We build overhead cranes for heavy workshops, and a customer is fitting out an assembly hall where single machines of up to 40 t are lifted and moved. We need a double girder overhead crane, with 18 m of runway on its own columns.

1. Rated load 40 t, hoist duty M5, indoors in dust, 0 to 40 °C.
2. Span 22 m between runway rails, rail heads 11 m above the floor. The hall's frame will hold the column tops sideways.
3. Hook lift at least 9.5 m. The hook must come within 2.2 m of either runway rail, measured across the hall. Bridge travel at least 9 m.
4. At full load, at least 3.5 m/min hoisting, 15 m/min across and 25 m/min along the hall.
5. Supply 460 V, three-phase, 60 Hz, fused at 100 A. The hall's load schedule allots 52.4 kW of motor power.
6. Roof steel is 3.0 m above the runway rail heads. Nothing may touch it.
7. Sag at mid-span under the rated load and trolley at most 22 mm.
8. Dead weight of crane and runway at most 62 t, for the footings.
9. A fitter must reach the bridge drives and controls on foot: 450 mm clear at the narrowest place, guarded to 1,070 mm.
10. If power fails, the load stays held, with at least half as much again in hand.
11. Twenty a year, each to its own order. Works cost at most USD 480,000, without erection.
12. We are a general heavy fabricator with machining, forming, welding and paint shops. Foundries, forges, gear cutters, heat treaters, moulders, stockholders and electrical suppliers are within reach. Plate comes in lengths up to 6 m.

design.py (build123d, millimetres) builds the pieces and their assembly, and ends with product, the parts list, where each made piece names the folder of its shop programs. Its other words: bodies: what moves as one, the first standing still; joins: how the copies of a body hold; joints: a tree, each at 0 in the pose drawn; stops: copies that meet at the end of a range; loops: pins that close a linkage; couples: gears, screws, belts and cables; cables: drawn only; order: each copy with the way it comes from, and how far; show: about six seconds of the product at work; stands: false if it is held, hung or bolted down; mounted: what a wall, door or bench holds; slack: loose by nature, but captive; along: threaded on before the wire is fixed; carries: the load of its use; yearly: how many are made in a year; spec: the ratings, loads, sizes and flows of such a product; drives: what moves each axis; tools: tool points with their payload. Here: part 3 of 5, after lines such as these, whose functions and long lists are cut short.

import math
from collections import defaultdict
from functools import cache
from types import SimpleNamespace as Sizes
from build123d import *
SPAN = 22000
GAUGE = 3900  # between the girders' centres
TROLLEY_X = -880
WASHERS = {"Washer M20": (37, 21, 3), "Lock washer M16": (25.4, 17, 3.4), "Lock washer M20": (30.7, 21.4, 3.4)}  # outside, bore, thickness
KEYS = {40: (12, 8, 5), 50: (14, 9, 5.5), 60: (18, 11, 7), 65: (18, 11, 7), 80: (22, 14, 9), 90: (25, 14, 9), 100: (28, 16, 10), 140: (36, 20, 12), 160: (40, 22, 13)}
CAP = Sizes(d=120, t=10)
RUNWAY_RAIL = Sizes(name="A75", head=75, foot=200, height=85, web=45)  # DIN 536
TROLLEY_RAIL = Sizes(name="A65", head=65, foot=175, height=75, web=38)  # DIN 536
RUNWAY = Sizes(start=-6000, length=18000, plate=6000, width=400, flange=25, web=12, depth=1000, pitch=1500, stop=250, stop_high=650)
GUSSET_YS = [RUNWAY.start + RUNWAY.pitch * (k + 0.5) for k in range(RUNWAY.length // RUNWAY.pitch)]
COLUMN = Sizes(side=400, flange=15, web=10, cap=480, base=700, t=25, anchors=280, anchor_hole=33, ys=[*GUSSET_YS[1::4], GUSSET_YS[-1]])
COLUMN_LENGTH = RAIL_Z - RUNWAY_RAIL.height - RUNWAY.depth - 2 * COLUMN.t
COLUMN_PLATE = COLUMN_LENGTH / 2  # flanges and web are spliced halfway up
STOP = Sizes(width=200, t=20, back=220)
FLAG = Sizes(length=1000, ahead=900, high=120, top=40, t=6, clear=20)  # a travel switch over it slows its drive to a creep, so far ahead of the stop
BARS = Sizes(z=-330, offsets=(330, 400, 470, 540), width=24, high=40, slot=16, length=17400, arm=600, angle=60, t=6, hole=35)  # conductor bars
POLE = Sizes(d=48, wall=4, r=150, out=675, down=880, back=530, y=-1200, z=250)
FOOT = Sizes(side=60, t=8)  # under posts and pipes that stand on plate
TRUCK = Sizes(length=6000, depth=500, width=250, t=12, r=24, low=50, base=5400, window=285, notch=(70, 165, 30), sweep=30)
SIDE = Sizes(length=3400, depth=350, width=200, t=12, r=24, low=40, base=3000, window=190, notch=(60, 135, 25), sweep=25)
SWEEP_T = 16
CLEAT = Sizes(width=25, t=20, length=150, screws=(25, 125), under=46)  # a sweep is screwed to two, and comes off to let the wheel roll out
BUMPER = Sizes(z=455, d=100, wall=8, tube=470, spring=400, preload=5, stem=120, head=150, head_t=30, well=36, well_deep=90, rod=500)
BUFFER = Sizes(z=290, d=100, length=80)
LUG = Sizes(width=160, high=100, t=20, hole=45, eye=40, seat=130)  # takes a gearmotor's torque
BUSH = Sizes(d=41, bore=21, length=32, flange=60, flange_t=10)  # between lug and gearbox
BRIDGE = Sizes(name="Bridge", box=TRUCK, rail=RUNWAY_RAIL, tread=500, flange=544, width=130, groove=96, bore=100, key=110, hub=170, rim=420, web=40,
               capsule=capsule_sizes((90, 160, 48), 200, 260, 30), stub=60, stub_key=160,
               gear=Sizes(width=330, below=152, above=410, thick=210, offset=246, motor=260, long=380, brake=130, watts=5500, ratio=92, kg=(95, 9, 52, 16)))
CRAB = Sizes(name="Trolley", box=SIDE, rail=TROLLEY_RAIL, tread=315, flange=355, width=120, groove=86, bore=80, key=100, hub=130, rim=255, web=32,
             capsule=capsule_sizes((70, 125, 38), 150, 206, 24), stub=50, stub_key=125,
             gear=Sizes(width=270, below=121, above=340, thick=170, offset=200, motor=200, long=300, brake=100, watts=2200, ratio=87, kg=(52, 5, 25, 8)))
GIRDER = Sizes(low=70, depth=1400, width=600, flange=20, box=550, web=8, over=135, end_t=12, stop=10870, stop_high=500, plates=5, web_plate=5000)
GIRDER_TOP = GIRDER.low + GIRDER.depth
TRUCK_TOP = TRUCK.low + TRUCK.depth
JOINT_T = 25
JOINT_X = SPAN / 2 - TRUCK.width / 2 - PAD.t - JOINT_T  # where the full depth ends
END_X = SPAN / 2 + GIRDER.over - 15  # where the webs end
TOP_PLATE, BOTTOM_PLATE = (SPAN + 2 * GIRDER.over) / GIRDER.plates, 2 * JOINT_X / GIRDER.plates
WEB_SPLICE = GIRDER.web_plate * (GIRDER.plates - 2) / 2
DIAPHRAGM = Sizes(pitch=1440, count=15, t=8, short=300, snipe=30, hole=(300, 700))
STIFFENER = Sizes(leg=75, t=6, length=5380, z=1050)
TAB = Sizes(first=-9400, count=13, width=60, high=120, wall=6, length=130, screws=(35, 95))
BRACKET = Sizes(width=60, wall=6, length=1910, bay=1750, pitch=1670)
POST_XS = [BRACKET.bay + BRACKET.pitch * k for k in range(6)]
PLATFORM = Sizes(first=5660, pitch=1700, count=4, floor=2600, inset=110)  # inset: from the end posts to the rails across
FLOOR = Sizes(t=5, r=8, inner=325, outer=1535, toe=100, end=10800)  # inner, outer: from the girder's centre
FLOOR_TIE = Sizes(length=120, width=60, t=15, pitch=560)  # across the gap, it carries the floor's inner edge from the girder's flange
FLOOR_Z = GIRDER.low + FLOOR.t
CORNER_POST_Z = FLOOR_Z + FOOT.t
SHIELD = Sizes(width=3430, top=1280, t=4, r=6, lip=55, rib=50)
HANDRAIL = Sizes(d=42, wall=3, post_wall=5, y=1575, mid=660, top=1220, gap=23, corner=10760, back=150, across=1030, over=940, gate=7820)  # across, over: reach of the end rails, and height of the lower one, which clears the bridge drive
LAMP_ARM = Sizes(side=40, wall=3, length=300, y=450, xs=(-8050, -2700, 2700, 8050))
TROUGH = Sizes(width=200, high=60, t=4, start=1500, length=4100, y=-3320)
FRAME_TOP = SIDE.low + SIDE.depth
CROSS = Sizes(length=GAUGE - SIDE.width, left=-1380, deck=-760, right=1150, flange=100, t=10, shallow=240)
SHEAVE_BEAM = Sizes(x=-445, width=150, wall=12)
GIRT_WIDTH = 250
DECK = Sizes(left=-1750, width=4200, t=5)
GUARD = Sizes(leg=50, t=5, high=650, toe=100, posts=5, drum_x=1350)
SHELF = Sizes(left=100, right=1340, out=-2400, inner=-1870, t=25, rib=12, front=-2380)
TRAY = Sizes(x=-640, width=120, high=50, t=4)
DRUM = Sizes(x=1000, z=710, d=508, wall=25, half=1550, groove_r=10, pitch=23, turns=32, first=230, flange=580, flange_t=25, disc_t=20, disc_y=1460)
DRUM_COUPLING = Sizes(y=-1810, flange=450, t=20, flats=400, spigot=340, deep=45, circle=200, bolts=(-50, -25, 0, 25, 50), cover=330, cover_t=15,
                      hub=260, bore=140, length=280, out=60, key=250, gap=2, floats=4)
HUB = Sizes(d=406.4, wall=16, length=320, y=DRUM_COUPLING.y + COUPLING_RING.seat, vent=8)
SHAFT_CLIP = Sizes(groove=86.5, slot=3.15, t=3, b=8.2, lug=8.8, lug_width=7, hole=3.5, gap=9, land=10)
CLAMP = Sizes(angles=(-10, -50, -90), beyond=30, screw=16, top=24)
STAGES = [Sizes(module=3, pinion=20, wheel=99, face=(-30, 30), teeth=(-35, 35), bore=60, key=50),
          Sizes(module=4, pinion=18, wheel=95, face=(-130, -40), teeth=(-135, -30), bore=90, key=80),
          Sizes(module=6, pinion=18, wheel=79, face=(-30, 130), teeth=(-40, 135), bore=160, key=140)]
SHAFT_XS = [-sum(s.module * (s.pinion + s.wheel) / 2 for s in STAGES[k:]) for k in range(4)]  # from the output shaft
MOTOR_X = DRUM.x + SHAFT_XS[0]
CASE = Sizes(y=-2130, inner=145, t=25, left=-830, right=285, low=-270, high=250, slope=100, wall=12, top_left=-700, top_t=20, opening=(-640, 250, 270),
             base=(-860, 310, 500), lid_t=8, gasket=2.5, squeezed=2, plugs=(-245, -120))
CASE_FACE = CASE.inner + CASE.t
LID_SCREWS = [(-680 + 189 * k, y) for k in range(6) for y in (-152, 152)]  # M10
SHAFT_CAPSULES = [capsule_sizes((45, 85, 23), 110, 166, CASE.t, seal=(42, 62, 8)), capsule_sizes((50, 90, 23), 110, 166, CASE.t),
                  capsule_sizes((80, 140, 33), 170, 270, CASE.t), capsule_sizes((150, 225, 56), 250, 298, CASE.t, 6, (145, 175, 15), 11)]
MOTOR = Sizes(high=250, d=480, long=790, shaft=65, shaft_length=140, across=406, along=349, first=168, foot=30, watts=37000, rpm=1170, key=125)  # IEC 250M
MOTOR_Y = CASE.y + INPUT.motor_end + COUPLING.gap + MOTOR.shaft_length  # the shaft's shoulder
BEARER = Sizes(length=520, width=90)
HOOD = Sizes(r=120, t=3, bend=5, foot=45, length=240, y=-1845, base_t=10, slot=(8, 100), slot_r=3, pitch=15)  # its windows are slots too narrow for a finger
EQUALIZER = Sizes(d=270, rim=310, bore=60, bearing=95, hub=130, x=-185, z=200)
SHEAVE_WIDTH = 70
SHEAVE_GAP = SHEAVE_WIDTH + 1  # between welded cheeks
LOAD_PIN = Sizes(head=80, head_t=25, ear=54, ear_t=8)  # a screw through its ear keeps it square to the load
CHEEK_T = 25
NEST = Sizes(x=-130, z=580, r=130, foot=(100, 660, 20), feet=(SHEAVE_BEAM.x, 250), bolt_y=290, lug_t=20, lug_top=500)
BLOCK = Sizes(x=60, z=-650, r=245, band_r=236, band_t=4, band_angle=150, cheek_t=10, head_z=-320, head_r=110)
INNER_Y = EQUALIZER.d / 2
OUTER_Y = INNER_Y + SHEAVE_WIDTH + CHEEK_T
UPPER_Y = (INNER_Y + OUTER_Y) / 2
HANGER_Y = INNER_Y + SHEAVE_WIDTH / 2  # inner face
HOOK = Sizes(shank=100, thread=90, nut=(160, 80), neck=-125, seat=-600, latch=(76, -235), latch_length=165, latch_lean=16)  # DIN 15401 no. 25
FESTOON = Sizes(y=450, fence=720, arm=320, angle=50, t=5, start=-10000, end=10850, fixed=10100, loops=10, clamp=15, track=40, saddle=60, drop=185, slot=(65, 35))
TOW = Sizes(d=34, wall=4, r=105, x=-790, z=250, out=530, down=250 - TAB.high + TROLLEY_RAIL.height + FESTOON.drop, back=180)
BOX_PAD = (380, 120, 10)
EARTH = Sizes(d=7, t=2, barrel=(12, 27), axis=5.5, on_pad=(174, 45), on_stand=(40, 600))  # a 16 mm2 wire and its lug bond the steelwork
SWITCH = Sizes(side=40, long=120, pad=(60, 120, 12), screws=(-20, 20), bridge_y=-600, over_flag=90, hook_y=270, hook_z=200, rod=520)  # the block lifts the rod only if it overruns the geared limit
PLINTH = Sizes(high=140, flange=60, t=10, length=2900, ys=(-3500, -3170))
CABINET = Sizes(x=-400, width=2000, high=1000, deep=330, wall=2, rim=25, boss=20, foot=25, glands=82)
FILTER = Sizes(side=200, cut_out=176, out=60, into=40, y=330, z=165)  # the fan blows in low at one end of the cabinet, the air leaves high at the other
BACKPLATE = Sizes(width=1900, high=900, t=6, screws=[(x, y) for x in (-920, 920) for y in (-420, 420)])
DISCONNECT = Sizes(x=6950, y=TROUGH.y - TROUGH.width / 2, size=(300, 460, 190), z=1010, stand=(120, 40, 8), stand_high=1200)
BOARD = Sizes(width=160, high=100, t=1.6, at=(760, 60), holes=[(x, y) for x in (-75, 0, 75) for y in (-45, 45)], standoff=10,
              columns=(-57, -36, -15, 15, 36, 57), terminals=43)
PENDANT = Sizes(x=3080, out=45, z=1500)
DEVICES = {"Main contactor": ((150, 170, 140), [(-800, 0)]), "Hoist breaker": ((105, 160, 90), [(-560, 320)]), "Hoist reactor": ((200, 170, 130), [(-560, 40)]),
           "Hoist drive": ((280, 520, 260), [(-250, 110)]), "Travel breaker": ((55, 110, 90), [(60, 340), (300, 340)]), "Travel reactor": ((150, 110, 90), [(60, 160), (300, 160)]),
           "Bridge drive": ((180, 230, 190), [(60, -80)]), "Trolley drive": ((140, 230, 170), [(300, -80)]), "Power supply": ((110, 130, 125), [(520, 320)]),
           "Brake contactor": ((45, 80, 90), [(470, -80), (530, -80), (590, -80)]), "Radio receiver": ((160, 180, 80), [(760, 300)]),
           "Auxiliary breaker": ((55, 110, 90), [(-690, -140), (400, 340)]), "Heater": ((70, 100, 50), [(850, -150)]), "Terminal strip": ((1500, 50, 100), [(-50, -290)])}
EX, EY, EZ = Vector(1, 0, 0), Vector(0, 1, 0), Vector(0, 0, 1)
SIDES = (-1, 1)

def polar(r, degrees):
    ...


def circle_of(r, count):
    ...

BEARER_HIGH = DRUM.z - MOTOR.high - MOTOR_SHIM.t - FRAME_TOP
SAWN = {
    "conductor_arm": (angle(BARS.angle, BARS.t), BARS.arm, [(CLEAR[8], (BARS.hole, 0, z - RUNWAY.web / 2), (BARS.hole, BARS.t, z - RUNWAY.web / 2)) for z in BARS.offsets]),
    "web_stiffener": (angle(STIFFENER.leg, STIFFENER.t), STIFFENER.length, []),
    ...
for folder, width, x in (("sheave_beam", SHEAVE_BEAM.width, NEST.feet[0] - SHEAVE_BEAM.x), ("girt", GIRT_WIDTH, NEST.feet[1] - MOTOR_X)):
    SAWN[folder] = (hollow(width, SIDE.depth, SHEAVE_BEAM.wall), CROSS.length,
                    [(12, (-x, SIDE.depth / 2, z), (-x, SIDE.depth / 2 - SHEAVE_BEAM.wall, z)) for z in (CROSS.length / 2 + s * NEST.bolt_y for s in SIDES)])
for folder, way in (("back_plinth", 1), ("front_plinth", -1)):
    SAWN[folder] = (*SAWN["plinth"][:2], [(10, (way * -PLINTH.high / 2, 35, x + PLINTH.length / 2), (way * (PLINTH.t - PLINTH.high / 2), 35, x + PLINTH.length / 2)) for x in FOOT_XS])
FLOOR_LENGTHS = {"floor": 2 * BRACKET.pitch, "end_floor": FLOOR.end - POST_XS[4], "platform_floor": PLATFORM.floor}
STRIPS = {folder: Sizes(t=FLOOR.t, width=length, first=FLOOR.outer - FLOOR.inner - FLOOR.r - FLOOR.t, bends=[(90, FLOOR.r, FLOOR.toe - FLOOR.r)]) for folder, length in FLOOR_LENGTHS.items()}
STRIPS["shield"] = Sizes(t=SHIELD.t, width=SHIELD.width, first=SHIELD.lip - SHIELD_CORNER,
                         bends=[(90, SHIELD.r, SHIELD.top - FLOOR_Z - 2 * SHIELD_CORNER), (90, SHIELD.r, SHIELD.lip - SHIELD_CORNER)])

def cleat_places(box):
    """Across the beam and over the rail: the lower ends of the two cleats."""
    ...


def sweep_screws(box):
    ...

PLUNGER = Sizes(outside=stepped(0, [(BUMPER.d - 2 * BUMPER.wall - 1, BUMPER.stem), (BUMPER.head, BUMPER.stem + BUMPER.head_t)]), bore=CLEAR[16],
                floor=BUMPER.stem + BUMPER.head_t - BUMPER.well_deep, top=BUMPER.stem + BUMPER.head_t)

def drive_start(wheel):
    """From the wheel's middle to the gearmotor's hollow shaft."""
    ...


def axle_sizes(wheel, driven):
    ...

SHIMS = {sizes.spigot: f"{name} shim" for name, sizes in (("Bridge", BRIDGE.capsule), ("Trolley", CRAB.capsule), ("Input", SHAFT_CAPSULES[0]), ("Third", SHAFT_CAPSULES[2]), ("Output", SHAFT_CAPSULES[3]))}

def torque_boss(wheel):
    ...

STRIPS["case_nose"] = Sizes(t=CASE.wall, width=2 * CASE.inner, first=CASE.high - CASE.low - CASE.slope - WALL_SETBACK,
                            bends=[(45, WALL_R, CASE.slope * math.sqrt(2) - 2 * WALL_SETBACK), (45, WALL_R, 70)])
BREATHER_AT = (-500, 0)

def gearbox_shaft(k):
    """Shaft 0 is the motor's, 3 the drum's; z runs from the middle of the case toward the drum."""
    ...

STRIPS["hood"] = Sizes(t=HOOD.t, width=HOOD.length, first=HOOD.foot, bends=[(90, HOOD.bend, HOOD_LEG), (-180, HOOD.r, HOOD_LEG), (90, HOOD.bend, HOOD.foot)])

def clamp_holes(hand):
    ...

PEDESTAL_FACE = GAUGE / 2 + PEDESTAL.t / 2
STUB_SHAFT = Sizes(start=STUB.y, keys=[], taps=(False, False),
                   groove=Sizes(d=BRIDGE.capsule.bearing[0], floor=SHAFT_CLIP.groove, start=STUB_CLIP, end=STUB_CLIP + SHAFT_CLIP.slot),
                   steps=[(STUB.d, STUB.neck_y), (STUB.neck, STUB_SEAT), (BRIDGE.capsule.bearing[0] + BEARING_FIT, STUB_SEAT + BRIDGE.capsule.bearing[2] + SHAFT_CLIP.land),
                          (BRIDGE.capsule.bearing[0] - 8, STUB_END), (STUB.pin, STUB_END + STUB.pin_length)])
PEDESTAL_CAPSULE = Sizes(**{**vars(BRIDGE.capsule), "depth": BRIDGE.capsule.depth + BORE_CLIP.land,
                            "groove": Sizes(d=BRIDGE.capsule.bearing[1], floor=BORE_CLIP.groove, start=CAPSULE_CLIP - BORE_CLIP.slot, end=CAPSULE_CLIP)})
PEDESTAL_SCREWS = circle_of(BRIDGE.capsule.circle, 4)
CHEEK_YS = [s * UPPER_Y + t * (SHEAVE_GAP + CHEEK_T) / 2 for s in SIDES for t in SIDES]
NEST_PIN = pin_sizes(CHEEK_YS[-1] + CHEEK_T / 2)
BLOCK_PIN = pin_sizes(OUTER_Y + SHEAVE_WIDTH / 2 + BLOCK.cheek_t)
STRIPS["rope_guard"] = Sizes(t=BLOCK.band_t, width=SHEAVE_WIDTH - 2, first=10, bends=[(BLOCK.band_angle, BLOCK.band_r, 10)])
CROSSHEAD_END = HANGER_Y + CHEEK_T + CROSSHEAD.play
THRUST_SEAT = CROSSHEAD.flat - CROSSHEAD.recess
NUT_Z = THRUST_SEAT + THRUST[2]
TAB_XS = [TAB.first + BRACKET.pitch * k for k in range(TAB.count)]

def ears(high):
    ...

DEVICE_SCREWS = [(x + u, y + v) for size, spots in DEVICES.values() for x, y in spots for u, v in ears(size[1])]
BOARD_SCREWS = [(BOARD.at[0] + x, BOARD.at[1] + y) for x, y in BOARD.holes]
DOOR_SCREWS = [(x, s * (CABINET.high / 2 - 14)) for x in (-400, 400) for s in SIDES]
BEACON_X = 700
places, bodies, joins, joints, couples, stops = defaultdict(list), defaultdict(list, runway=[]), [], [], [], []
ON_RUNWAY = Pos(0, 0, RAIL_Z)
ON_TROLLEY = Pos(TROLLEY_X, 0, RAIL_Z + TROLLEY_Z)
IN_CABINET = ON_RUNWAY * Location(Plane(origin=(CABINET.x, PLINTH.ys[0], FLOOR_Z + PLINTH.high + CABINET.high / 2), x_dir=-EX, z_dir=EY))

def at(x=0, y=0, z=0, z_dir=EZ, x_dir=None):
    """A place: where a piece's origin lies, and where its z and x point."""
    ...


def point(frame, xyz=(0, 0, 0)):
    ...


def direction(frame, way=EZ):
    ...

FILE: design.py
class Bench:
    """A group that is built aside. It notes each copy's place, its body, its joins and its step in the order of assembly."""

    def __init__(self, name, body, frame, steps=None):
        self.name, self.body, self.frame, self.steps = name, body, frame, [] if steps is None else steps

    def view(self, frame=Location(), body=None):
        """The same group, seen from another origin."""
        return Bench(self.name, body or self.body, self.frame * frame, self.steps)

    def aside(self, name, body=None):
        return Bench(f"{self.name}, {name}", body or self.body, self.frame)

    def copy(self, piece, spot, body=None):
        places[piece].append(self.frame * spot)
        name = f"{piece}-{len(places[piece])}"
        bodies[body or self.body].append(name)
        return name

    def step(self, names, way, travel):
        """way: the side that they come from, or a list of moves from their place outward."""
        if not self.steps:
            self.steps.append({"put": names})
        elif isinstance(way, list):
            self.steps.append({"put": names, "path": [direction(self.frame, move) for move in way]})
        else:
            self.steps.append({"put": names, "from": direction(self.frame, way), "travel": travel})

    def put(self, piece, *spots, way=None, travel=300, body=None, **joined):
        """Copies of one piece, which come along their own z unless a way is given; joined: kind = the copies that each is joined to."""
        names = [self.copy(piece, spot, body) for spot in spots]
        self.step(names, way or Vector(direction(spots[0])), travel)
        for name, spot in zip(names, spots):
            joins.extend([name, other.nearest(self.frame * spot) if isinstance(other, Row) else other, kind] for kind, others in joined.items() for other in others)
        return names

    def unit(self, *parts, way, travel=300):
        """The parts of one bought unit: (piece, place, body)."""
        names = [self.copy(*part) for part in parts]
        self.step(names, way, travel)
        return names

    def take(self, group, way, travel=300):
        self.steps.append({"group": group.name, "steps": group.steps})
        first = len(self.steps) == 1
        self.step([f"@{group.name}"], way, travel)
        if first:
            self.steps[-1] = {"put": [f"@{group.name}"]}


class Row:
    """Plates that are butt welded end to end along x or y. plates: (piece, place, from, to); beside: the rows that they are welded to along their length."""

    def __init__(self, bench, along, way, plates, beside=()):
        self.along, self.plates, last = along, [], []
        for piece, spot, start, end in plates:
            last = bench.put(piece, spot, way=way, weld=last)
            self.plates.append((last[0], start, end))
        self.weld_along(*beside)

    def nearest(self, spot):
        place = spot.position.dot(self.along)
        return min(self.plates, key=lambda plate: max(plate[1] - place, place - plate[2]))[0]

    def between(self, start, end):
        return [name for name, a, b in self.plates if min(b, end) - max(a, start) > 500]

    def weld_along(self, *rows):
        for name, start, end in self.plates:
            join("weld", [name], [other for row in rows for other in row.between(start, end)])


def in_a_row(piece, count, length, middle, place):
    centres = [middle + length * (k - (count - 1) / 2) for k in range(count)]
    return [(piece, place(centre), centre - length / 2, centre + length / 2) for centre in centres]


def join(kind, names, others):
    joins.extend([name, other, kind] for name in names for other in others)


def nearest(piece, spot):
    """The copy of a piece that lies nearest to a place."""
    gaps = [(place.position - spot.position).length for place in places[piece]]
    return [f"{piece}-{gaps.index(min(gaps)) + 1}"]


def hinge(name, on, frame, way=EZ, **more):
    joints.append({"name": name, "type": "hinge", "on": on, "moves": name, "at": point(frame), "axis": direction(frame, way), **more})


def on_plane(spots, z):
    return [at(x, y, z) for x, y in spots]


def key_name(d, length):
    return "Key {}x{}x{}".format(*KEYS[d][:2], length)


def fit_key(bench, shaft_name, d, z, length):
    return bench.put(key_name(d, length), at(d / 2 - KEYS[d][2], 0, z, EX, EZ), travel=40, press=shaft_name)


def bearing_name(sizes):
    return "Bearing {}x{}".format(*sizes.bearing)


def fit_bearing(bench, sizes, capsule_name, shaft_name, turning, screw, seal=None, reach=300):
    """A bearing on its journal, and shim and capsule over it; the bench's z = 0 is the wall's face."""
    name, spot = bearing_name(sizes), at(z=-sizes.depth)
    inner, outer = bench.unit((f"{name} inner ring", spot, turning), (f"{name} outer ring", spot, None), way=EZ, travel=reach)
    join("press", [inner], shaft_name)
    bench.put(SHIMS[sizes.spigot], at(), travel=reach)
    if seal:
        sealed = bench.aside(capsule_name.lower())
        cup = sealed.put(capsule_name, at())
        sealed.put(seal, at(z=sizes.seat + sizes.relief), way=-EZ, travel=100, press=cup)
        bench.take(sealed, EZ, reach)
    else:
        cup = bench.put(capsule_name, at(), travel=reach)
    join("press", [outer], cup)
    if screw:
        bench.put(screw, *on_plane(circle_of(sizes.circle, sizes.screws), sizes.t), travel=80)


def fit_on_washer(bench, bolt, washer, spot, body=None):
    bench.put(washer, spot, travel=60, body=body)
    bench.put(bolt, spot * at(z=WASHERS[washer][2]), travel=80, body=body)


def fit_cap(bench, spot, body=None):
    bench.put("End cap", spot, travel=60, body=body)
    fit_on_washer(bench, "Bolt M20x45", "Lock washer M20", spot * at(z=CAP.t), body)


def fit_earth(bench, spot):
    bench.put("Earth lug", spot, travel=60)
    bench.put("Bolt M8x12", spot * at(z=EARTH.t), travel=60)


def fit_flags(bench, box, ends, flange):
    """Beside a rail along the bench's x on z = 0; ends: where the switch stands at each end of travel."""
    starts = (ends[0] + FLAG.ahead - FLAG.length, ends[1] - FLAG.ahead)
    bench.put("Flag", *[at(x, box.width / 2 + FLAG.clear + FLAG.top, FLAG.high, EX, -EY) for x in starts], way=EZ, weld=flange)


def fit_rail(bench, piece, spot, clip_ys, rail, flange):
    """A rail along the bench's y on z = 0, with its clips."""
    names = bench.put(piece, spot, way=EZ)
    bench.put("Rail clip", *[at(s * rail.foot / 2, y, 0, EZ, s * EX) for y in clip_ys for s in SIDES], travel=120, weld=flange, clamp=names)
    return names


def fit_stop(bench, name, high, y, way, flange):
    face = bench.put(name, at(0, y, high / 2, way * EY), way=EZ, weld=flange)
    bench.put(f"{name} gusset", at(-way * STOP.t / 2, y + way * STOP.t, 0, way * EX, way * EY), way=EZ, travel=high + 50, weld=flange + face)
    return face


def on_foot(bench, piece, spot, under, foot=Location(), turn=Location()):
    """A post or pipe that is welded to a foot plate, and that to the plate under it."""
    plate = bench.put("Foot plate", spot * foot, weld=under)
    return bench.put(piece, spot * at(z=FOOT.t) * turn, way=Vector(direction(spot)), travel=800, weld=plate)


def fit_switch(bench, spot, piece="Travel switch"):
    bench.put(piece, spot * at(z=SWITCH.pad[2]), travel=80)
    bench.put("Screw M6x50", *[spot * at(0, y, SWITCH.pad[2] + SWITCH.side) for y in SWITCH.screws], travel=80)


def fit_device(bench, piece, spot, high, screw):
    names = bench.put(piece, spot, travel=400)
    bench.put(screw, *[spot * at(x, y, 4) for x, y in ears(high)], travel=400)
    return names


# ---------------------------------------------------------------- Runway
BUMPER_TIP = TRUCK.length / 2 + SWEEP_T + BUMPER.spring + BUMPER.stem + BUMPER.head_t
STOP_YS = (RUNWAY.start + RUNWAY.stop, RUNWAY.start + RUNWAY.length - RUNWAY.stop)
BRIDGE_RANGE = [STOP_YS[0] + BUMPER_TIP, STOP_YS[1] - BUMPER_TIP]
TROLLEY_REACH = GIRDER.stop - SIDE.length / 2 - SWEEP_T - BUFFER.length
TROLLEY_RANGE = [s * TROLLEY_REACH - TROLLEY_X for s in SIDES]


def build_runway(side):
    bench = Bench(f"runway beam {side:+}", "runway", ON_RUNWAY * Pos(side * SPAN / 2, 0, -RUNWAY_RAIL.height))
    lengths = (RUNWAY.length // RUNWAY.plate, RUNWAY.plate, RUNWAY.start + RUNWAY.length / 2)
    low = Row(bench, EY, EZ, in_a_row("Runway flange", *lengths, lambda y: at(0, y, -RUNWAY.depth, EZ, EY)))
    web = [Row(bench, EY, EZ, in_a_row("Runway web", *lengths, lambda y: at(-RUNWAY.web / 2, y, -RUNWAY.depth / 2, EX, EY)), [low])]
    top = [Row(bench, EY, EZ, in_a_row("Runway flange", *lengths, lambda y: at(0, y, -RUNWAY.flange, EZ, EY)), web)]
    for s in SIDES:
        gussets = bench.put("Runway gusset", *[at(s * RUNWAY.web / 2, y + s * RUNWAY.web / 2, -RUNWAY.flange, -s * EY, s * EX) for y in GUSSET_YS], way=s * EX, weld=web + top)
    for way, y in zip(SIDES, STOP_YS):
        fit_stop(bench, "Runway stop", RUNWAY.stop_high, y, way, top)
    if side > 0:
        arms = bench.put("Conductor arm", *[at(RUNWAY.web / 2, y + RUNWAY.web / 2, BARS.z + RUNWAY_RAIL.height, EX, EY) for y in GUSSET_YS])
        joins.extend([*pair, "weld"] for pair in zip(arms, gussets))
    fit_rail(bench, "Runway rail", at(0, STOP_YS[1], 0, -EY), GUSSET_YS, RUNWAY_RAIL, top)
    if side > 0:
        fit_flags(bench.view(at(x_dir=-EY)), TRUCK, [-SWITCH.bridge_y - y for y in BRIDGE_RANGE[::-1]], top)
    return bench, low


def build_column(side, y):
    bench = Bench(f"column {len(places['Column base']) + 1}", "runway", Pos(side * SPAN / 2, y, 0))
    web = bench.put("Column base", at())
    flanges = {s: web for s in SIDES}
    for middle in (COLUMN.t + COLUMN_PLATE * k for k in (0.5, 1.5)):
        web = bench.put("Column web", at(0, -COLUMN.web / 2, middle, EY, EZ), way=EZ, weld=web)
        flanges = {s: bench.put("Column flange", at(s * (COLUMN.side / 2 - COLUMN.flange), 0, middle, s * EX, EZ), weld=flanges[s] + web) for s in SIDES}
    return bench, bench.put("Column cap", at(z=COLUMN.t + COLUMN_LENGTH), weld=web + flanges[-1] + flanges[1])


# ---------------------------------------------------------------- Box beams with wheels: y along the beam, x inward
def weld_box(bench, wheel, halves, drive_y, diaphragms=()):
    box = wheel.box
    outer = bench.put(halves[0], at(-box.width / 2, 0, 0, EX, EY), way=EZ, travel=box.depth + 100)
    if diaphragms:
        bench.put("Truck diaphragm", *[at(0, y + box.t / 2, box.low + box.depth / 2, -EY) for y in diaphragms], way=EX, weld=outer)
    inner = bench.put(halves[1], at(box.width / 2, 0, 0, -EX, -EY), way=EX, weld=outer)
    for e in SIDES:
        for (x, z), half in zip(cleat_places(box), (outer, inner)):
            bench.put("Sweep cleat", at(x, e * (box.length - CLEAT.t) / 2, z), way=e * EY, travel=100, weld=half)
    face, top = drive_start(wheel) + 10 - BUSH.flange_t, box.low + box.depth
    seat = bench.put("Lug seat", at(face - LUG.seat / 2, drive_y, top), weld=inner)
    bench.put("Lug", at(face, drive_y, top + LUG.t, -EX, -EY), way=EZ, weld=seat)
    return outer, inner


def fit_sweeps(bench, box, piece, tube=None):
    for e in SIDES:
        end = bench.view(at(0, e * box.length / 2, 0, e * EY, -e * EX))
        if tube:
            welded = end.aside(f"sweep {e:+}")
            welded.put(tube, at(0, BUMPER.z, SWEEP_T), weld=welded.put(piece, at()))
            end.take(welded, EZ)
        else:
            end.put(piece, at())
        end.put("Bolt M12x35", *on_plane(sweep_screws(box), SWEEP_T), travel=80)


def fit_wheel(bench, wheel, y, driven, rail):
    """The wheel comes from below, and its axle is pressed through it from outside."""
    carrier = bench.body
    turning = f"{carrier} wheel {len(places[f'{wheel.name} wheel']) + 1}"
    bench, sizes = bench.view(at(0, y, wheel.tread / 2, EX, EZ)), axle_sizes(wheel, driven)
    disc_name = bench.put(f"{wheel.name} wheel", at(), way=-EX, travel=wheel.flange + 50, body=turning)
    keyed = bench.aside(turning, turning)
    axle = keyed.put(f"{wheel.name} {'drive axle' if driven else 'axle'}", at(), press=disc_name)
    for key in sizes.keys:
        fit_key(keyed, axle, *key)
    bench.take(keyed, -EZ, 600)
    for s in SIDES:
        name = f"{wheel.name} {'open capsule' if driven and s > 0 else 'capsule'}"
        fit_bearing(bench.view(at(0, 0, s * wheel.box.width / 2, s * EZ)), wheel.capsule, name, axle, turning, "Bolt M12x30", reach=350)
    hinge(turning, carrier, bench.frame)
    couples.append({"follows": turning, "drive": carrier, "between": [disc_name[0], rail], "friction": True})
    return bench, turning


def fit_gearmotor(bench, turning, wheel, rise):
    """It is brought to the axle's height from above or below, and pushed on."""
    g, start = wheel.gear, drive_start(wheel)
    face, bush = start + 10 + g.thick, at(torque_boss(wheel), 0, start + 10, -EZ)
    bench.put("Torque bush", bush, way=EZ, travel=60, press=nearest("Lug", bench.frame * bush))
    bench.unit((f"{wheel.name} gearbox", at(z=start), None), (f"{wheel.name} gearbox output", at(z=start), turning), (f"{wheel.name} motor", at(g.offset, 0, face), None),
               (f"{wheel.name} brake", at(g.offset, 0, face + g.long), None), way=[EZ * (g.thick + 40), EX * rise])
    fit_cap(bench, at(z=face + 10), turning)
    fit_on_washer(bench, "Bolt M20x60", "Washer M20", bush * at(z=BUSH.length))

def build_truck(side):
    bench = Bench(f"end truck {side:+}", "bridge", ON_RUNWAY * Pos(side * SPAN / 2, 0, 0) * Rot(0, 0, 90 + 90 * side))
    drive_y = side * TRUCK.base / 2
    under_webs = [s * GAUGE / 2 + t * (GIRDER.box - GIRDER.web) / 2 for s in SIDES for t in SIDES]
    outer, inner = weld_box(bench, BRIDGE, ("Truck outer half", "Truck inner half"), drive_y, under_webs)
    bench.put("Girder pad", *[at(TRUCK.width / 2, s * GAUGE / 2, 0, EX, EY) for s in SIDES], weld=inner)
    bench.put("Lug", at(-LUG.t / 2, 0, TRUCK_TOP, EX, EY), way=EZ, weld=outer + inner)  # to lift it by
    switch = at(-TRUCK.width / 2, -SWITCH.bridge_y, FLAG.high - RUNWAY_RAIL.height + SWITCH.over_flag, -EX, -EY)
    if side > 0:  # the right truck carries the electrics
        width, length = SAWN["truck_tray"][0]["w"], SAWN["truck_tray"][1]
        bench.put("Truck tray", at(-(TRUCK.width + width) / 2, 2300 - length, 400, EY, -EX), way=-EX, weld=outer)
        bench.put("Switch pad", switch, weld=outer)
        pole = on_foot(bench, "Collector pole", at(-TRUCK.width / 2, -POLE.y, POLE.z, -EX, -EZ), outer, turn=Rot(0, -90, 0))
        bench.put("Collector", at(0, -POLE.y, POLE.z - POLE.down, EZ, -EX), way=EX, travel=400, clamp=pole)
        fit_switch(bench, switch)
    fit_sweeps(bench, TRUCK, "Truck sweep", "Bumper tube")
    for end in (at(0, e * (TRUCK.length / 2 + SWEEP_T), BUMPER.z, e * EY) for e in SIDES):
        bench.put("Tie rod", end * at(z=BUMPER.rod - SWEEP_T), travel=550)
        bench.put("Bumper spring", end, travel=550)
        bench.put("Bumper plunger", end * at(z=BUMPER.spring))
        bench.put("Nut M16", end * at(z=BUMPER.spring + PLUNGER.floor))
    rail = f"Runway rail-{(side + 3) // 2}"
    fit_wheel(bench, BRIDGE, -drive_y, False, rail)
    return bench, fit_wheel(bench, BRIDGE, drive_y, True, rail)


# ---------------------------------------------------------------- Girders: x along them, y from their middle
def joint_face(end):
    """The face of a joint plate that meets the truck's pad; z points to mid-span."""
    return at(end * (JOINT_X + JOINT_T), 0, 0, -end * EX, -end * EY)


def weld_girder(bench):
    under = GIRDER_TOP - GIRDER.flange
    xs = [DIAPHRAGM.pitch * (k - DIAPHRAGM.count // 2) for k in range(DIAPHRAGM.count)]
    across = lambda places: [at(x - DIAPHRAGM.t / 2, 0, under, EX, EY) for x in places]
    top = [Row(bench, EX, EZ, in_a_row("Top flange", GIRDER.plates, TOP_PLATE, 0, lambda x: at(x, 0, under)))]
    full_spots = across([*xs, *[e * (JOINT_X - DIAPHRAGM.t / 2) for e in SIDES]])
    full = bench.put("Diaphragm", *full_spots, way=-EZ, weld=top)
    bench.put("Short diaphragm", *across([x + DIAPHRAGM.pitch * k / 3 for x in xs[:-1] for k in (1, 2)]), way=-EZ, travel=1400, weld=top)
    webs = []
    for s in SIDES:
        stiffened, inside = bench.aside(f"web {s:+}"), s * (GIRDER.box / 2 - GIRDER.web)
        back = inside + GIRDER.web * (s > 0)
        middle = in_a_row("Web", GIRDER.plates - 2, GIRDER.web_plate, 0, lambda x: at(x, back, GIRDER.low + GIRDER.depth / 2, -EY))
        web = Row(stiffened, EX, s * EY, [("End web", at(0, back - GIRDER.web, 0, EY, -EX), -END_X, -WEB_SPLICE), *middle, ("End web", at(0, back, 0, -EY), WEB_SPLICE, END_X)])
        for x in (k * STIFFENER.length for k in range(-2, 2)):
            stiffened.put("Web stiffener", at(x, inside, STIFFENER.z, EX, -EY if s > 0 else -EZ), way=-s * EY, weld=web.between(x, x + STIFFENER.length))
        bench.take(stiffened, s * EY)
        web.weld_along(*top)
        joins.extend([name, web.nearest(spot), "weld"] for name, spot in zip(full, full_spots))
        webs.append(web)
    bottom = [Row(bench, EX, -EZ, in_a_row("Bottom flange", GIRDER.plates, BOTTOM_PLATE, 0, lambda x: at(x, 0, GIRDER.low)), webs)]
    for e in SIDES:
        seat = bench.put("Seat plate", at(e * (JOINT_X + SPAN / 2 + GIRDER.over) / 2, 0, TRUCK_TOP), way=e * EX, travel=400, weld=webs)
        bench.put("Joint plate", joint_face(e), way=e * EX, travel=400, weld=webs + bottom + seat)
        bench.put("Girder end", at(e * END_X, 0, (TRUCK_TOP + GIRDER_TOP) / 2, e * EX), weld=webs + top + seat)
    on_top = bench.view(at(0, 0, GIRDER_TOP, EZ, -EY))
    for e in SIDES:
        fit_stop(on_top, "Trolley stop", GIRDER.stop_high, e * GIRDER.stop, e, top)
    fit_rail(on_top, "Trolley rail", at(0, GIRDER.stop, 0, -EY), xs, TROLLEY_RAIL, top)
    return top, bottom, webs


def fit_brackets(bench, side, xs, posts, bottom):
    names = bench.put("Bracket", *[at(x, -side * GIRDER.width / 2, GIRDER.low / 2, side * EY) for x in xs], way=-EZ, weld=bottom)
    brackets = dict(zip(xs, names))
    sockets = bench.put("Socket", *[at(x, side * HANDRAIL.y, GIRDER.low, EZ, side * EY) for x in posts])
    joins.extend([socket, brackets[x], "weld"] for socket, x in zip(sockets, posts))
    return brackets


def tie_floors(bench, side, floors, bottom):
    """floors: each plate's copy by its ends."""
    xs = [s * x for x in range(FLOOR.end - FLOOR_TIE.length // 2, 0, -FLOOR_TIE.pitch) for s in SIDES]
    for (start, end), floor in floors.items():
        bench.put("Floor tie", *[at(x, side * (GIRDER.width + FLOOR_TIE.width) / 2, FLOOR_Z) for x in xs if start < x < end], weld=[floor] + bottom)


def lay_floor(bench, piece, side, start, length, brackets):
    under = [name for x, name in brackets.items() if start <= x <= start + length]
    return bench.put(piece, at(start + length * (side > 0), side * FLOOR.inner, GIRDER.low, EZ, side * EY), weld=under)[0]


def build_near_girder():
    bench = Bench("near girder", "bridge", ON_RUNWAY * Pos(0, -GAUGE / 2, 0))
    _, bottom, _ = weld_girder(bench)
    posts = [s * x for s in SIDES for x in POST_XS]
    brackets = fit_brackets(bench, -1, [0, *posts], posts, bottom)
    floors = {}
    for s in SIDES:
        for piece, near in (("Floor", POST_XS[0]), ("Floor", POST_XS[2]), ("End floor", POST_XS[4])):
            length = FLOOR_LENGTHS[piece.lower().replace(" ", "_")]
            start = near if s > 0 else -near - length
            floors[start, start + length] = lay_floor(bench, piece, -1, start, length, brackets)
    bay = bench.put("Bay floor", at(0, 0, GIRDER.low, EZ, -EX), weld=[brackets[x] for x in (-BRACKET.bay, 0, BRACKET.bay)])
    tie_floors(bench, -1, {**floors, (-BRACKET.bay, BRACKET.bay): bay[0]}, bottom)
    floor_at = lambda *xs: [name for (a, b), name in floors.items() if any(a < x < b for x in xs)]
    tip = GIRDER.width / 2 - BRACKET.length
    shield = bench.put("Shield", at(-SHIELD.width / 2, tip + SHIELD.lip, FLOOR_Z, EZ, -EY), way=-EY, weld=bay)
    bench.put("Shield rib", *[at(k * (SHIELD.width - 60) / 6 - DIAPHRAGM.t / 2, tip + SHIELD.t, FLOOR_Z + SHIELD.t, EX, EY) for k in (-3, -1, 1, 3)], way=EY, weld=shield)
    for x in LAMP_ARM.xs:
        bench.put("Lamp arm", at(x, -LAMP_ARM.y, GIRDER.low - LAMP_ARM.side / 2, -EY), way=-EZ, weld=floor_at(x))
    for s in SIDES:
        for back in (HANDRAIL.back, HANDRAIL.back + HANDRAIL.across):
            on_foot(bench, "Socket", at(s * HANDRAIL.corner, back - HANDRAIL.y, FLOOR_Z, EZ, -s * EX), floor_at(s * HANDRAIL.corner))
        for near in (TROUGH.start, TROUGH.start + TROUGH.length):
            start = near if s > 0 else -near - TROUGH.length
            trough = bench.put("Trough", at(start, TROUGH.y + GAUGE / 2, FLOOR_Z, EX, EY), way=EZ, weld=floor_at(start + 500, start + TROUGH.length - 500))
    for piece, y, up in zip(("Back plinth", "Front plinth"), PLINTH.ys, (-EZ, EZ)):
        bench.put(piece, at(-PLINTH.length / 2, y + GAUGE / 2, FLOOR_Z + PLINTH.high / 2, EX, up), way=EZ, travel=1300, weld=bay)
    bench.put("Disconnect stand", at(DISCONNECT.x, DISCONNECT.y + GAUGE / 2, FLOOR_Z, EZ, -EX), weld=floor_at(DISCONNECT.x) + trough)
    return bench


PLATFORM_XS = [PLATFORM.first + PLATFORM.pitch * k for k in range(PLATFORM.count)]
CROSS_XS = (PLATFORM_XS[0] + PLATFORM.inset, PLATFORM_XS[-1] - PLATFORM.inset)
FESTOON_BOX = at(10500, (GAUGE + GIRDER.box) / 2, 1050, EY, EZ)
TROLLEY_BOX = at(-250, GAUGE / 2, FRAME_TOP)
PAD_EARTH = at(*EARTH.on_pad, BOX_PAD[2])
STAND_EARTH = at(DISCONNECT.x - EARTH.on_stand[0], DISCONNECT.y, FLOOR_Z + EARTH.on_stand[1], EY, -EX)


def build_far_girder():
    bench = Bench("far girder", "bridge", ON_RUNWAY * Pos(0, GAUGE / 2, 0))
    top, bottom, webs = weld_girder(bench)
    brackets = fit_brackets(bench, 1, PLATFORM_XS, PLATFORM_XS, bottom)
    starts = [FLOOR.end - k * PLATFORM.floor for k in (1, 2)]
    floors = {(x, x + PLATFORM.floor): lay_floor(bench, "Platform floor", 1, x, PLATFORM.floor, brackets) for x in starts}
    tie_floors(bench, 1, floors, bottom)
    for x in PLATFORM_XS:
        on_foot(bench, "Socket", at(x, FESTOON.fence, FLOOR_Z, EZ, -EX), [name for (a, b), name in floors.items() if a < x < b])
    bench.put("Tab", *[at(x, GIRDER.width / 2 - TAB.length, GIRDER_TOP + TAB.high / 2, EY, -EX) for x in TAB_XS], way=EZ, weld=top)
    fit_flags(bench.view(at(z=GIRDER_TOP)), SIDE, [s * TROLLEY_REACH for s in SIDES], top)
    bench.put("Box pad", Pos(0, -GAUGE / 2, 0) * FESTOON_BOX, weld=webs[1:])
    return bench


def railing_post(bench, x, y, toward, last, corner=0, low=HANDRAIL.mid):
    """A post with its two fittings; an end post's sockets point toward the rails, and every post's hole toward its set screw."""
    piece, z, hole = ("Corner post", CORNER_POST_Z, -corner * EX) if corner else ("Post", GIRDER.low, math.copysign(1, y) * EY)
    group = bench.aside(f"{piece.lower()} {len(places[piece]) + 1}")
    post = group.put(piece, at(x, y, z, EZ, hole))
    middle = group.put("Tee" if last else "Cross", at(x, y, low, EZ, toward), travel=700, clamp=post)
    top = group.put("Elbow" if last else "Top tee", at(x, y, HANDRAIL.top, EZ, toward), clamp=post)
    return group, middle + top


def build_railing(name, xs, y, piece, corner=0, on_floor=False, across=0):
    """Posts and rails are threaded together from one end; corner: the side on which it turns back to the girder; on_floor: all its posts stand on the floor, as corner posts do; across: the side toward which tees take the platform's cross rails."""
    bench, way = Bench(name, "bridge", ON_RUNWAY), EX * math.copysign(1, xs[1] - xs[0])

    def rails(piece, x, y, way, fittings, low=HANDRAIL.mid):
        starts = [Vector(x, y, z) + way * HANDRAIL.gap for z in (low, HANDRAIL.top)]
        names = bench.put(piece, *[at(*start, way) for start in starts])
        joins.extend([*pair, "clamp"] for pair in zip(names, fittings))
        return names

    def close(group, fittings, names, way):
        bench.take(group, way)
        joins.extend([*pair, "clamp"] for pair in zip(names, fittings))

    group, fittings = railing_post(bench, xs[0], y, way, True, int(on_floor))
    bench.take(group, EZ)
    for a, b in zip(xs, xs[1:]):
        names = rails(piece, a, y, way, fittings)
        if a < PENDANT.x < b:
            bench.put("Cable grip", at(PENDANT.x, y, HANDRAIL.mid, EX, -EY), travel=BRACKET.pitch, clamp=names[:1])
        if corner and a < HANDRAIL.gate < b:
            stile = bench.aside("stile")
            upright = stile.put("Stile", at(HANDRAIL.gate, y, HANDRAIL.mid + HANDRAIL.gap))
            tees = [stile.put("Tee", at(HANDRAIL.gate, y, z, EX, up), way=-up, clamp=upright)[0] for z, up in ((HANDRAIL.mid, EZ), (HANDRAIL.top, -EZ))]
            bench.take(stile, way, BRACKET.pitch)
            joins.extend([*pair, "clamp"] for pair in zip(names, tees))
        for x in CROSS_XS:
            if across and a < x < b:
                tees = bench.put("Tee", *[at(x, y, z, EX, across * EY) for z in (HANDRAIL.mid, HANDRAIL.top)], way=way, travel=PLATFORM.pitch)
                joins.extend([*pair, "clamp"] for pair in zip(tees, names))
        last = b == xs[-1] and not corner
        group, fittings = railing_post(bench, b, y, -way, last, int(on_floor))
        close(group, fittings, names, way)
    if corner:
        x = corner * HANDRAIL.corner
        names = rails("Corner rail", xs[-1], y, way, fittings)
        elbows = bench.put("Elbow", *[at(x, y, z, -EY, -way) for z in (HANDRAIL.mid, HANDRAIL.top)], way=way)
        joins.extend([*pair, "clamp"] for pair in zip(names, elbows))
        names = rails("Return rail", x, y, EY, elbows)
        turn, back = bench.aside("turning post"), y + HANDRAIL.back
        post = turn.put("Corner post", at(x, back, CORNER_POST_Z, EZ, -corner * EX))
        middle = turn.put("Tee", at(x, back, HANDRAIL.mid, EZ, -EY), travel=700, clamp=post)
        lower = turn.put("Tee", at(x, back, HANDRAIL.over, EZ, EY), travel=400, clamp=post)
        top = turn.put("Top tee", at(x, back, HANDRAIL.top, EZ, EY), clamp=post)
        close(turn, middle + top, names, EY)
        names = rails("End rail", x, back, EY, lower + top, HANDRAIL.over)
        close(*railing_post(bench, x, back + HANDRAIL.across, -EY, True, corner, HANDRAIL.over), names, EY)
    return bench


def build_platform_railing():
    """The outer handrail and the festoon's, threaded together with the rails across both ends."""
    bench, (outer, inner) = Bench("platform handrails", "bridge", ON_RUNWAY), [GAUGE / 2 + y for y in (HANDRAIL.y, FESTOON.fence)]
    bench.take(build_railing("platform handrail", PLATFORM_XS, outer, "Platform rail", across=-1), EZ)
    spots = [(x, z) for x in CROSS_XS for z in (HANDRAIL.mid, HANDRAIL.top)]
    names = bench.put("Cross rail", *[at(x, outer - HANDRAIL.gap, z, -EY) for x, z in spots])
    bench.take(build_railing("festoon handrail", PLATFORM_XS, inner, "Platform rail", on_floor=True, across=1), -EY)
    for name, (x, z) in zip(names, spots):
        join("clamp", [name], [tee for y in (outer, inner) for tee in nearest("Tee", ON_RUNWAY * at(x, y, z))])
    return bench


def build_cabinet():
    bench = Bench("cabinet", "bridge", IN_CABINET)
    filters = [(piece, at(s * CABINET.width / 2, -s * FILTER.y, FILTER.z, s * EX, EZ), None) for s, piece in zip(SIDES, ("Outlet filter", "Filter fan"))]
    bench.unit(("Cabinet", at(), None), *filters, way=EZ)
    back = CABINET.wall + CABINET.boss
    bench.put("Mounting plate", at(z=back), travel=400)
    panel = bench.view(at(z=back + BACKPLATE.t))
    panel.put("Bolt M8x20", *on_plane(BACKPLATE.screws, 0), travel=400)
    for piece, (_, spots) in DEVICES.items():
        panel.put(piece, *on_plane(spots, 0), travel=400)
    panel.put("Screw M6x10", *on_plane(DEVICE_SCREWS, 4), travel=400)
    panel.put("Standoff", *on_plane(BOARD_SCREWS, 0), travel=400)
    panel.put("Relay board", at(*BOARD.at, BOARD.standoff), travel=400)
    panel.put("Screw M3x6", *on_plane(BOARD_SCREWS, BOARD.standoff + BOARD.t), travel=400)
    bench.put("Beacon", at(BEACON_X, CABINET.high / 2, 130, EY))
    for s in SIDES:
        door = bench.view(at(s * CABINET.width / 4, 0, CABINET.deep, EZ, s * EX))
        door.put("Door", at())
        door.put("Screw M6x10", *on_plane(DOOR_SCREWS, 2))
    return bench


# ---------------------------------------------------------------- Hoist
def shaft_frames():
    """Each shaft of the gearbox, turned so that its teeth mesh and its keys point nearly up."""
    turns = [90]
    for stage in STAGES[::-1]:
        phase, pitch = (180 - turns[0]) * stage.wheel / 360 - 0.5, 360 / stage.pinion
        turns.insert(0, pitch * (phase + round(90 / pitch - phase)))
    return [at(x, 0, 0, EY, Vector(polar(1, turn)[0], 0, polar(1, turn)[1])) for x, turn in zip(SHAFT_XS, turns)]


IN_GEARBOX = Pos(DRUM.x, CASE.y, DRUM.z)
SHAFT_FRAMES = shaft_frames()
COUPLING_FACE = SHAFT_FRAMES[3] * at(z=DRUM_COUPLING.y - CASE.y)
SHAFT_NAMES = ("Input shaft", "Second shaft", "Third shaft", "Output shaft")
SHAFT_BODIES = ("motor shaft", "second shaft", "third shaft", "drum")
GEAR_NAMES = ("First gear", "Second gear", "Output gear")


def build_gearbox():
    bench = Bench("hoist gearbox", "trolley", ON_TROLLEY * IN_GEARBOX)
    base = bench.put("Case base", at(z=CASE.low - CASE.t))
    sides = bench.put("Case side", at(0, CASE_FACE, 0, -EY), at(0, -CASE.inner, 0, -EY), way=EZ, weld=base)
    nose = bench.put("Case nose", at(CASE.left, CASE.inner, CASE.low, EX, EZ), way=-EX, weld=base + sides)
    end = bench.put("Case end", at(CASE.right - CASE.wall, 0, 0, EX, EY), weld=base + sides)
    bench.put("Case top", at(z=CASE.high), weld=sides + nose + end)
    gears = {k: bench.put(GEAR_NAMES[k - 1], SHAFT_FRAMES[k] * at(z=STAGES[k - 1].face[0]), way=[EX * 40, EZ * 600] if k == 1 else EZ, travel=600, body=SHAFT_BODIES[k]) for k in (1, 2, 3)}
    shafts = {}
    for k, way in ((3, -EY), (2, EY), (1, -EY), (0, EY)):
        keyed = bench.aside(SHAFT_BODIES[k], SHAFT_BODIES[k]).view(SHAFT_FRAMES[k])
        shafts[k] = keyed.put(SHAFT_NAMES[k], at(), press=gears.get(k, []))
        if k:
            fit_key(keyed, shafts[k], *gearbox_shaft(k).keys[0])
        bench.take(keyed, way, 900)
    kinds = (("Brake capsule", "Input capsule"), ("Second capsule",) * 2, ("Third capsule",) * 2, ("Output capsule", "Output open capsule"))
    for k, sizes in enumerate(SHAFT_CAPSULES):
        for s, name in zip(SIDES, kinds[k]):
            seal = "Input seal" if k == 0 else "Output seal" if "open" in name else None
            wall = bench.view(at(SHAFT_XS[k], s * CASE_FACE, 0, s * EY))
            fit_bearing(wall, sizes, name, shafts[k], SHAFT_BODIES[k], None if name == "Brake capsule" else "Bolt M12x40", seal, 600)
        hinge(SHAFT_BODIES[k], "trolley", bench.frame * SHAFT_FRAMES[k], -EZ)
    for k, keys in ((0, gearbox_shaft(0).keys), (3, gearbox_shaft(3).keys[1:])):
        for key in keys:
            fit_key(bench.view(SHAFT_FRAMES[k], SHAFT_BODIES[k]), shafts[k], *key)
    _, hub = bench.unit(("Drum coupling", COUPLING_FACE, "drum"), ("Drum coupling hub", COUPLING_FACE, "drum"), way=EY, travel=400)
    join("press", [hub], shafts[3])  # warmed and shrunk on
    for k, stage in enumerate(STAGES):
        couples.append({"follows": SHAFT_BODIES[k], "drive": SHAFT_BODIES[k + 1], "ratio": -stage.wheel / stage.pinion, "between": [shafts[k][0], gears[k + 1][0]]})
    top = CASE.high + CASE.top_t
    bench.put("Lid gasket", at(z=top - (CASE.gasket - CASE.squeezed) / 2))
    bench.put("Lid", at(z=top + CASE.squeezed))
    bench.put("Bolt M10x25", *on_plane(LID_SCREWS, top + CASE.squeezed + CASE.lid_t))
    bench.put("Breather", at(*BREATHER_AT, top + CASE.squeezed + CASE.lid_t))
    bench.put("Oil plug", *[at(CASE.right, 0, z, EX) for z in CASE.plugs])
    return bench


ON_DRUM = ON_TROLLEY * Pos(DRUM.x, 0, DRUM.z)


def build_drum():
    bench = Bench("drum", "drum", ON_DRUM)
    halves = {s: at(0, 0, 0, s * EY, -EX) for s in SIDES}
    shells = {-1: bench.put("Left hand shell", halves[-1])}
    shells[1] = bench.put("Right hand shell", halves[1], weld=shells[-1])
    for s, name, core, spot in ((-1, "Hub", "Drum hub", at(0, HUB.y, 0, EY, EZ)), (1, "Stub", "Drum stub", at(0, 0, 0, EY))):
        end = bench.aside(name.lower())
        middle = end.put(core, spot)
        inner = end.put(f"{name} disc", halves[s] * at(z=DRUM.disc_y), way=-s * EY, weld=middle)
        bench.take(end, s * EY)
        join("weld", inner, shells[s])
        bench.put(f"{name} flange", halves[s] * at(z=DRUM.half), travel=600, weld=middle + shells[s])
    bench.put("Coupling ring", at(0, HUB.y, 0, -EY, EZ), weld=["Drum hub-1"])
    for s in SIDES:
        for _, mouth, _ in clamp_holes(s):
            spot = halves[s] * at(*mouth, Vector(*mouth[:2]).normalized(), EZ)
            bench.put("Rope clamp", spot)
            fit_on_washer(bench, "Bolt M16x45", "Lock washer M16", spot * at(z=CLAMP.top))
    return bench


def fit_sheave(bench, piece, spot, name, way, travel):
    bench.unit((piece, spot, name), (f"{piece} bearing", spot, None), way=way, travel=travel)
    hinge(name, bench.body, bench.frame * spot)


def build_nest():
    bench = Bench("sheave nest", "trolley", ON_TROLLEY)
    feet = bench.put("Nest foot", *[at(x, 0, FRAME_TOP) for x in NEST.feet])
    cheek = lambda y: at(NEST.x, y + CHEEK_T / 2, NEST.z, -EY)
    inner = bench.put("Nest cheek", *map(cheek, CHEEK_YS[1:3]), way=EZ, weld=feet)
    lugs = [EQUALIZER.x - SHEAVE_GAP / 2 - NEST.lug_t, EQUALIZER.x + SHEAVE_GAP / 2]
    bench.put("Equalizer lug", *[at(x, 0, EQUALIZER.z, EX, EY) for x in lugs], way=-EZ, weld=inner)
    bench.put("Nest cheek", *map(cheek, CHEEK_YS[::3]), way=EZ, travel=400, weld=feet)
    fit_sheave(bench, "Equalizer", at(EQUALIZER.x, 0, EQUALIZER.z, EX), "equalizer", -EZ, 400)
    bench.put("Load pin", at(lugs[0], 0, EQUALIZER.z, EX))
    bench.put("Bolt M8x20", at(lugs[1] + NEST.lug_t + LOAD_PIN.ear_t, 0, EQUALIZER.z + LOAD_PIN.ear, EX), travel=60)
    fit_cap(bench, at(lugs[0], 0, EQUALIZER.z, -EX))
    for k, s in enumerate(SIDES):
        fit_sheave(bench, "Sheave", at(NEST.x, s * UPPER_Y, NEST.z, EY), f"upper sheave {k + 1}", EZ, 500)
    bench.put("Nest pin", at(NEST.x, 0, NEST.z, EY), travel=600)
    for s in SIDES:
        fit_cap(bench, at(NEST.x, s * NEST_PIN.steps[0][1], NEST.z, s * EY))
    return bench


IN_BLOCK = ON_TROLLEY * Pos(BLOCK.x, 0, BLOCK.z)
ON_HOOK = IN_BLOCK * Pos(0, 0, BLOCK.head_z)
LATCH = at(HOOK.latch[0], 0, HOOK.latch[1]) * Rot(0, -HOOK.latch_lean, 0)


def build_block():
    bench = Bench("hook block", "block", IN_BLOCK)
    head = bench.aside("crosshead", "crosshead").view(Pos(0, 0, BLOCK.head_z))
    head.put("Crosshead", at(0, 0, 0, EY, EZ))
    _, race = head.unit(("Thrust washer", at(z=THRUST_SEAT), None), ("Thrust race", at(z=THRUST_SEAT), "hook"), way=EZ)
    hook, _ = head.unit(("Hook", at(), "hook"), ("Latch", LATCH, "latch"), way=-EZ, travel=400)
    join("press", [race], [hook])
    head.put("Hook nut", at(z=NUT_Z), body="hook")
    bench.take(head, EZ)

    def hanger(s):
        group = bench.aside(f"hanger {s:+}")
        plate = group.put("Hanger", at(0, s * HANGER_Y, 0, s * EY, -s * EX))
        wide = STRIPS["rope_guard"].width
        for near, way in ((HANGER_Y - wide, -s), (HANGER_Y + CHEEK_T, s)):
            start = near if s > 0 else -near - wide
            group.put("Rope guard", Rot(0, BLOCK.band_angle / 2, 0) * Pos(-STRIPS["rope_guard"].first, start, -BLOCK.band_r - BLOCK.band_t), way=way * EY, weld=plate)
        bench.take(group, s * EY, 700)

    def sheave(k, y, way):
        fit_sheave(bench, "Sheave", at(0, y, 0, EY), f"block sheave {k}", way, 700)

    for k, s in ((2, -1), (3, 1)):
        hanger(s)
        sheave(k, s * INNER_Y, EZ)
    bench.put("Block spacer", at(0, SHEAVE_WIDTH / 2 - INNER_Y, 0, EY), way=EZ, travel=400)
    bench.put("Block pin", at(0, 0, 0, EY), travel=700)
    for k, s in ((1, -1), (4, 1)):
        sheave(k, s * OUTER_Y, s * EY)
        bench.put("Block cheek", at(0, s * (OUTER_Y + SHEAVE_WIDTH / 2), 0, s * EY))
        fit_cap(bench, at(0, s * BLOCK_PIN.steps[0][1], 0, s * EY))
        fit_cap(bench, at(0, s * CROSSHEAD_END, BLOCK.head_z, s * EY), "crosshead")
    return bench


# ---------------------------------------------------------------- Trolley
HOOK_SWITCH = at(MOTOR_X - GIRT_WIDTH / 2, SWITCH.hook_y, SWITCH.hook_z, -EX, -EY)
TROLLEY_SWITCH = at(0, (GAUGE + SIDE.width) / 2, FLAG.high - TROLLEY_RAIL.height + SWITCH.over_flag, EY, -EX)


def weld_guardrail(bench, deck, beams):
    t, z, edge = GUARD.t, FRAME_TOP + DECK.t, DECK.width / 2
    top = z + FOOT.t + GUARD.high + t
    post = lambda spot, under: on_foot(bench, "Guard post", spot, under, at(FOOT.side / 2, FOOT.side / 2))[0]
    ys = [t - edge, *[DECK.width * k / (GUARD.posts - 1) - edge - GUARD.leg / 2 for k in range(1, GUARD.posts - 1)]]
    row = [post(spot, deck) for spot in (*[at(DECK.left + t, y, z) for y in ys], at(DECK.left + t, edge - t, z, EZ, -EY))]
    ends = [post(spot, deck) for spot in (at(CROSS.deck, t - edge, z, EZ, EY), at(CROSS.deck, edge - t, z, EZ, -EX))]
    rail = bench.put("Guard rail", at(DECK.left, -edge, top, EY), way=EZ, weld=row)
    bench.put("Toe plate", at(DECK.left, 0, z + GUARD.toe / 2, EX), way=-EX, weld=deck + row)
    for s, end, x_dir in zip(SIDES, ends, (-EZ, -EY)):
        bench.put("Guard return", at(DECK.left + GUARD.leg, s * edge, top, EX, x_dir), way=EZ, weld=[end] + rail)
        bench.put("Side toe plate", at((DECK.left + t + CROSS.deck) / 2, s * edge, z + GUARD.toe / 2, -s * EY), way=s * EY, weld=deck + [end])
    posts = [post(at(GUARD.drum_x, s * (GAUGE + GUARD.leg) / 2, FRAME_TOP, EZ, EX if s < 0 else -EY), beams[s][0] + beams[s][1]) for s in SIDES]
    bench.put("Drum guard", at(GUARD.drum_x - t, -(GAUGE + GUARD.leg) / 2, FRAME_TOP + FOOT.t + GUARD.high + t, EY), way=EZ, weld=posts)


def weld_trolley(bench, sides):
    beams = {}
    for s in SIDES:
        group = bench.aside(f"side beam {s:+}")
        beams[s] = weld_box(group.view(sides[s]), CRAB, ("Side beam half",) * 2, s * SIDE.base / 2)
        bench.take(group, s * EY)
        if s < 0:
            middle, y = SIDE.low + SIDE.depth / 2, -CROSS.length / 2
            members = [bench.put(piece, spot, weld=beams[s][1]) for piece, spot in (
                ("Sheave beam", at(SHEAVE_BEAM.x, y, middle, EY, -EX)), ("Girt", at(MOTOR_X, y, middle, EY, -EX)), ("Cross channel", at(CROSS.left, y, middle, EY, EZ)),
                ("Cross channel", at(CROSS.right, y, middle, EY, -EZ)), ("Deck channel", at(CROSS.deck, y, FRAME_TOP - CROSS.shallow / 2, EY, -EZ)))]
    join("weld", beams[1][1], sum(members, []))
    girt, near, far = members[1], beams[-1][0], beams[1][0]
    deck = bench.put("Deck", at((DECK.left + CROSS.deck) / 2, 0, FRAME_TOP), weld=members[2] + members[4] + near + far)
    shelf = bench.put("Shelf", at(z=FRAME_TOP), weld=near + beams[-1][1])
    rib_y = (SHELF.front + SHELF.rib - (GAUGE + SIDE.width) / 2) / 2
    ribs = bench.put("Shelf rib", *[at(x, rib_y, middle, EX) for x in (SHELF.left + 20, 880, SHELF.right - 20 - SHELF.rib)], way=-EY, travel=400, weld=shelf + near)
    bench.put("Shelf front", at((SHELF.left + SHELF.right) / 2, SHELF.front, middle, EY), way=-EY, weld=shelf + ribs)
    bench.put("Motor bearer", *[at(MOTOR_X - BEARER.length / 2, MOTOR_Y + MOTOR.first + k * MOTOR.along, FRAME_TOP + BEARER_HIGH / 2, EX) for k in (0, 1)], way=EZ, weld=girt)
    bench.put("Hood base", at(MOTOR_X, HOOD.y, FRAME_TOP), weld=girt)
    bench.put("Pedestal pad", at(DRUM.x, GAUGE / 2, FRAME_TOP), weld=far + beams[1][1])
    bench.put("Box pad", TROLLEY_BOX, weld=far + beams[1][1])
    bench.put("Switch pad", TROLLEY_SWITCH, weld=far)
    bench.put("Switch pad", HOOK_SWITCH, weld=girt)
    bench.put("Trolley tray", at(TRAY.x, -SAWN["trolley_tray"][1] / 2, FRAME_TOP, EY, -EX), way=EZ, weld=near + far)
    on_foot(bench, "Tow arm", at(TOW.x, (GAUGE + SIDE.width) / 2, TOW.z, EY, -EZ), far, turn=Rot(0, -90, 0))
    weld_guardrail(bench, deck, beams)


def fit_drum_bearing(bench, stub):
    """The bearing is clipped into its capsule aside; both then go on the stub. The bench's z = 0 is the pedestal's face."""
    sizes, name, spot = PEDESTAL_CAPSULE, bearing_name(PEDESTAL_CAPSULE), at(z=-BRIDGE.capsule.depth)
    cartridge = bench.aside("drum bearing")
    cup = cartridge.put("Pedestal capsule", at())
    inner, outer = cartridge.unit((f"{name} inner ring", spot, "drum"), (f"{name} outer ring", spot, None), way=-EZ, travel=100)
    cartridge.put("Bore circlip", at(z=sizes.groove.start), way=-EZ, travel=60, snap=cup)
    join("press", [inner], stub)
    join("press", [outer], cup)
    bench.put(SHIMS[sizes.spigot], at())
    bench.take(cartridge, EZ)
    bench.put("Bolt M12x40", *on_plane(PEDESTAL_SCREWS, sizes.t), travel=80)
    bench.put("Shaft circlip", at(z=STUB_SHAFT.groove.end - SHAFT_CLIP.t - PEDESTAL_FACE), travel=120, body="drum", snap=stub)
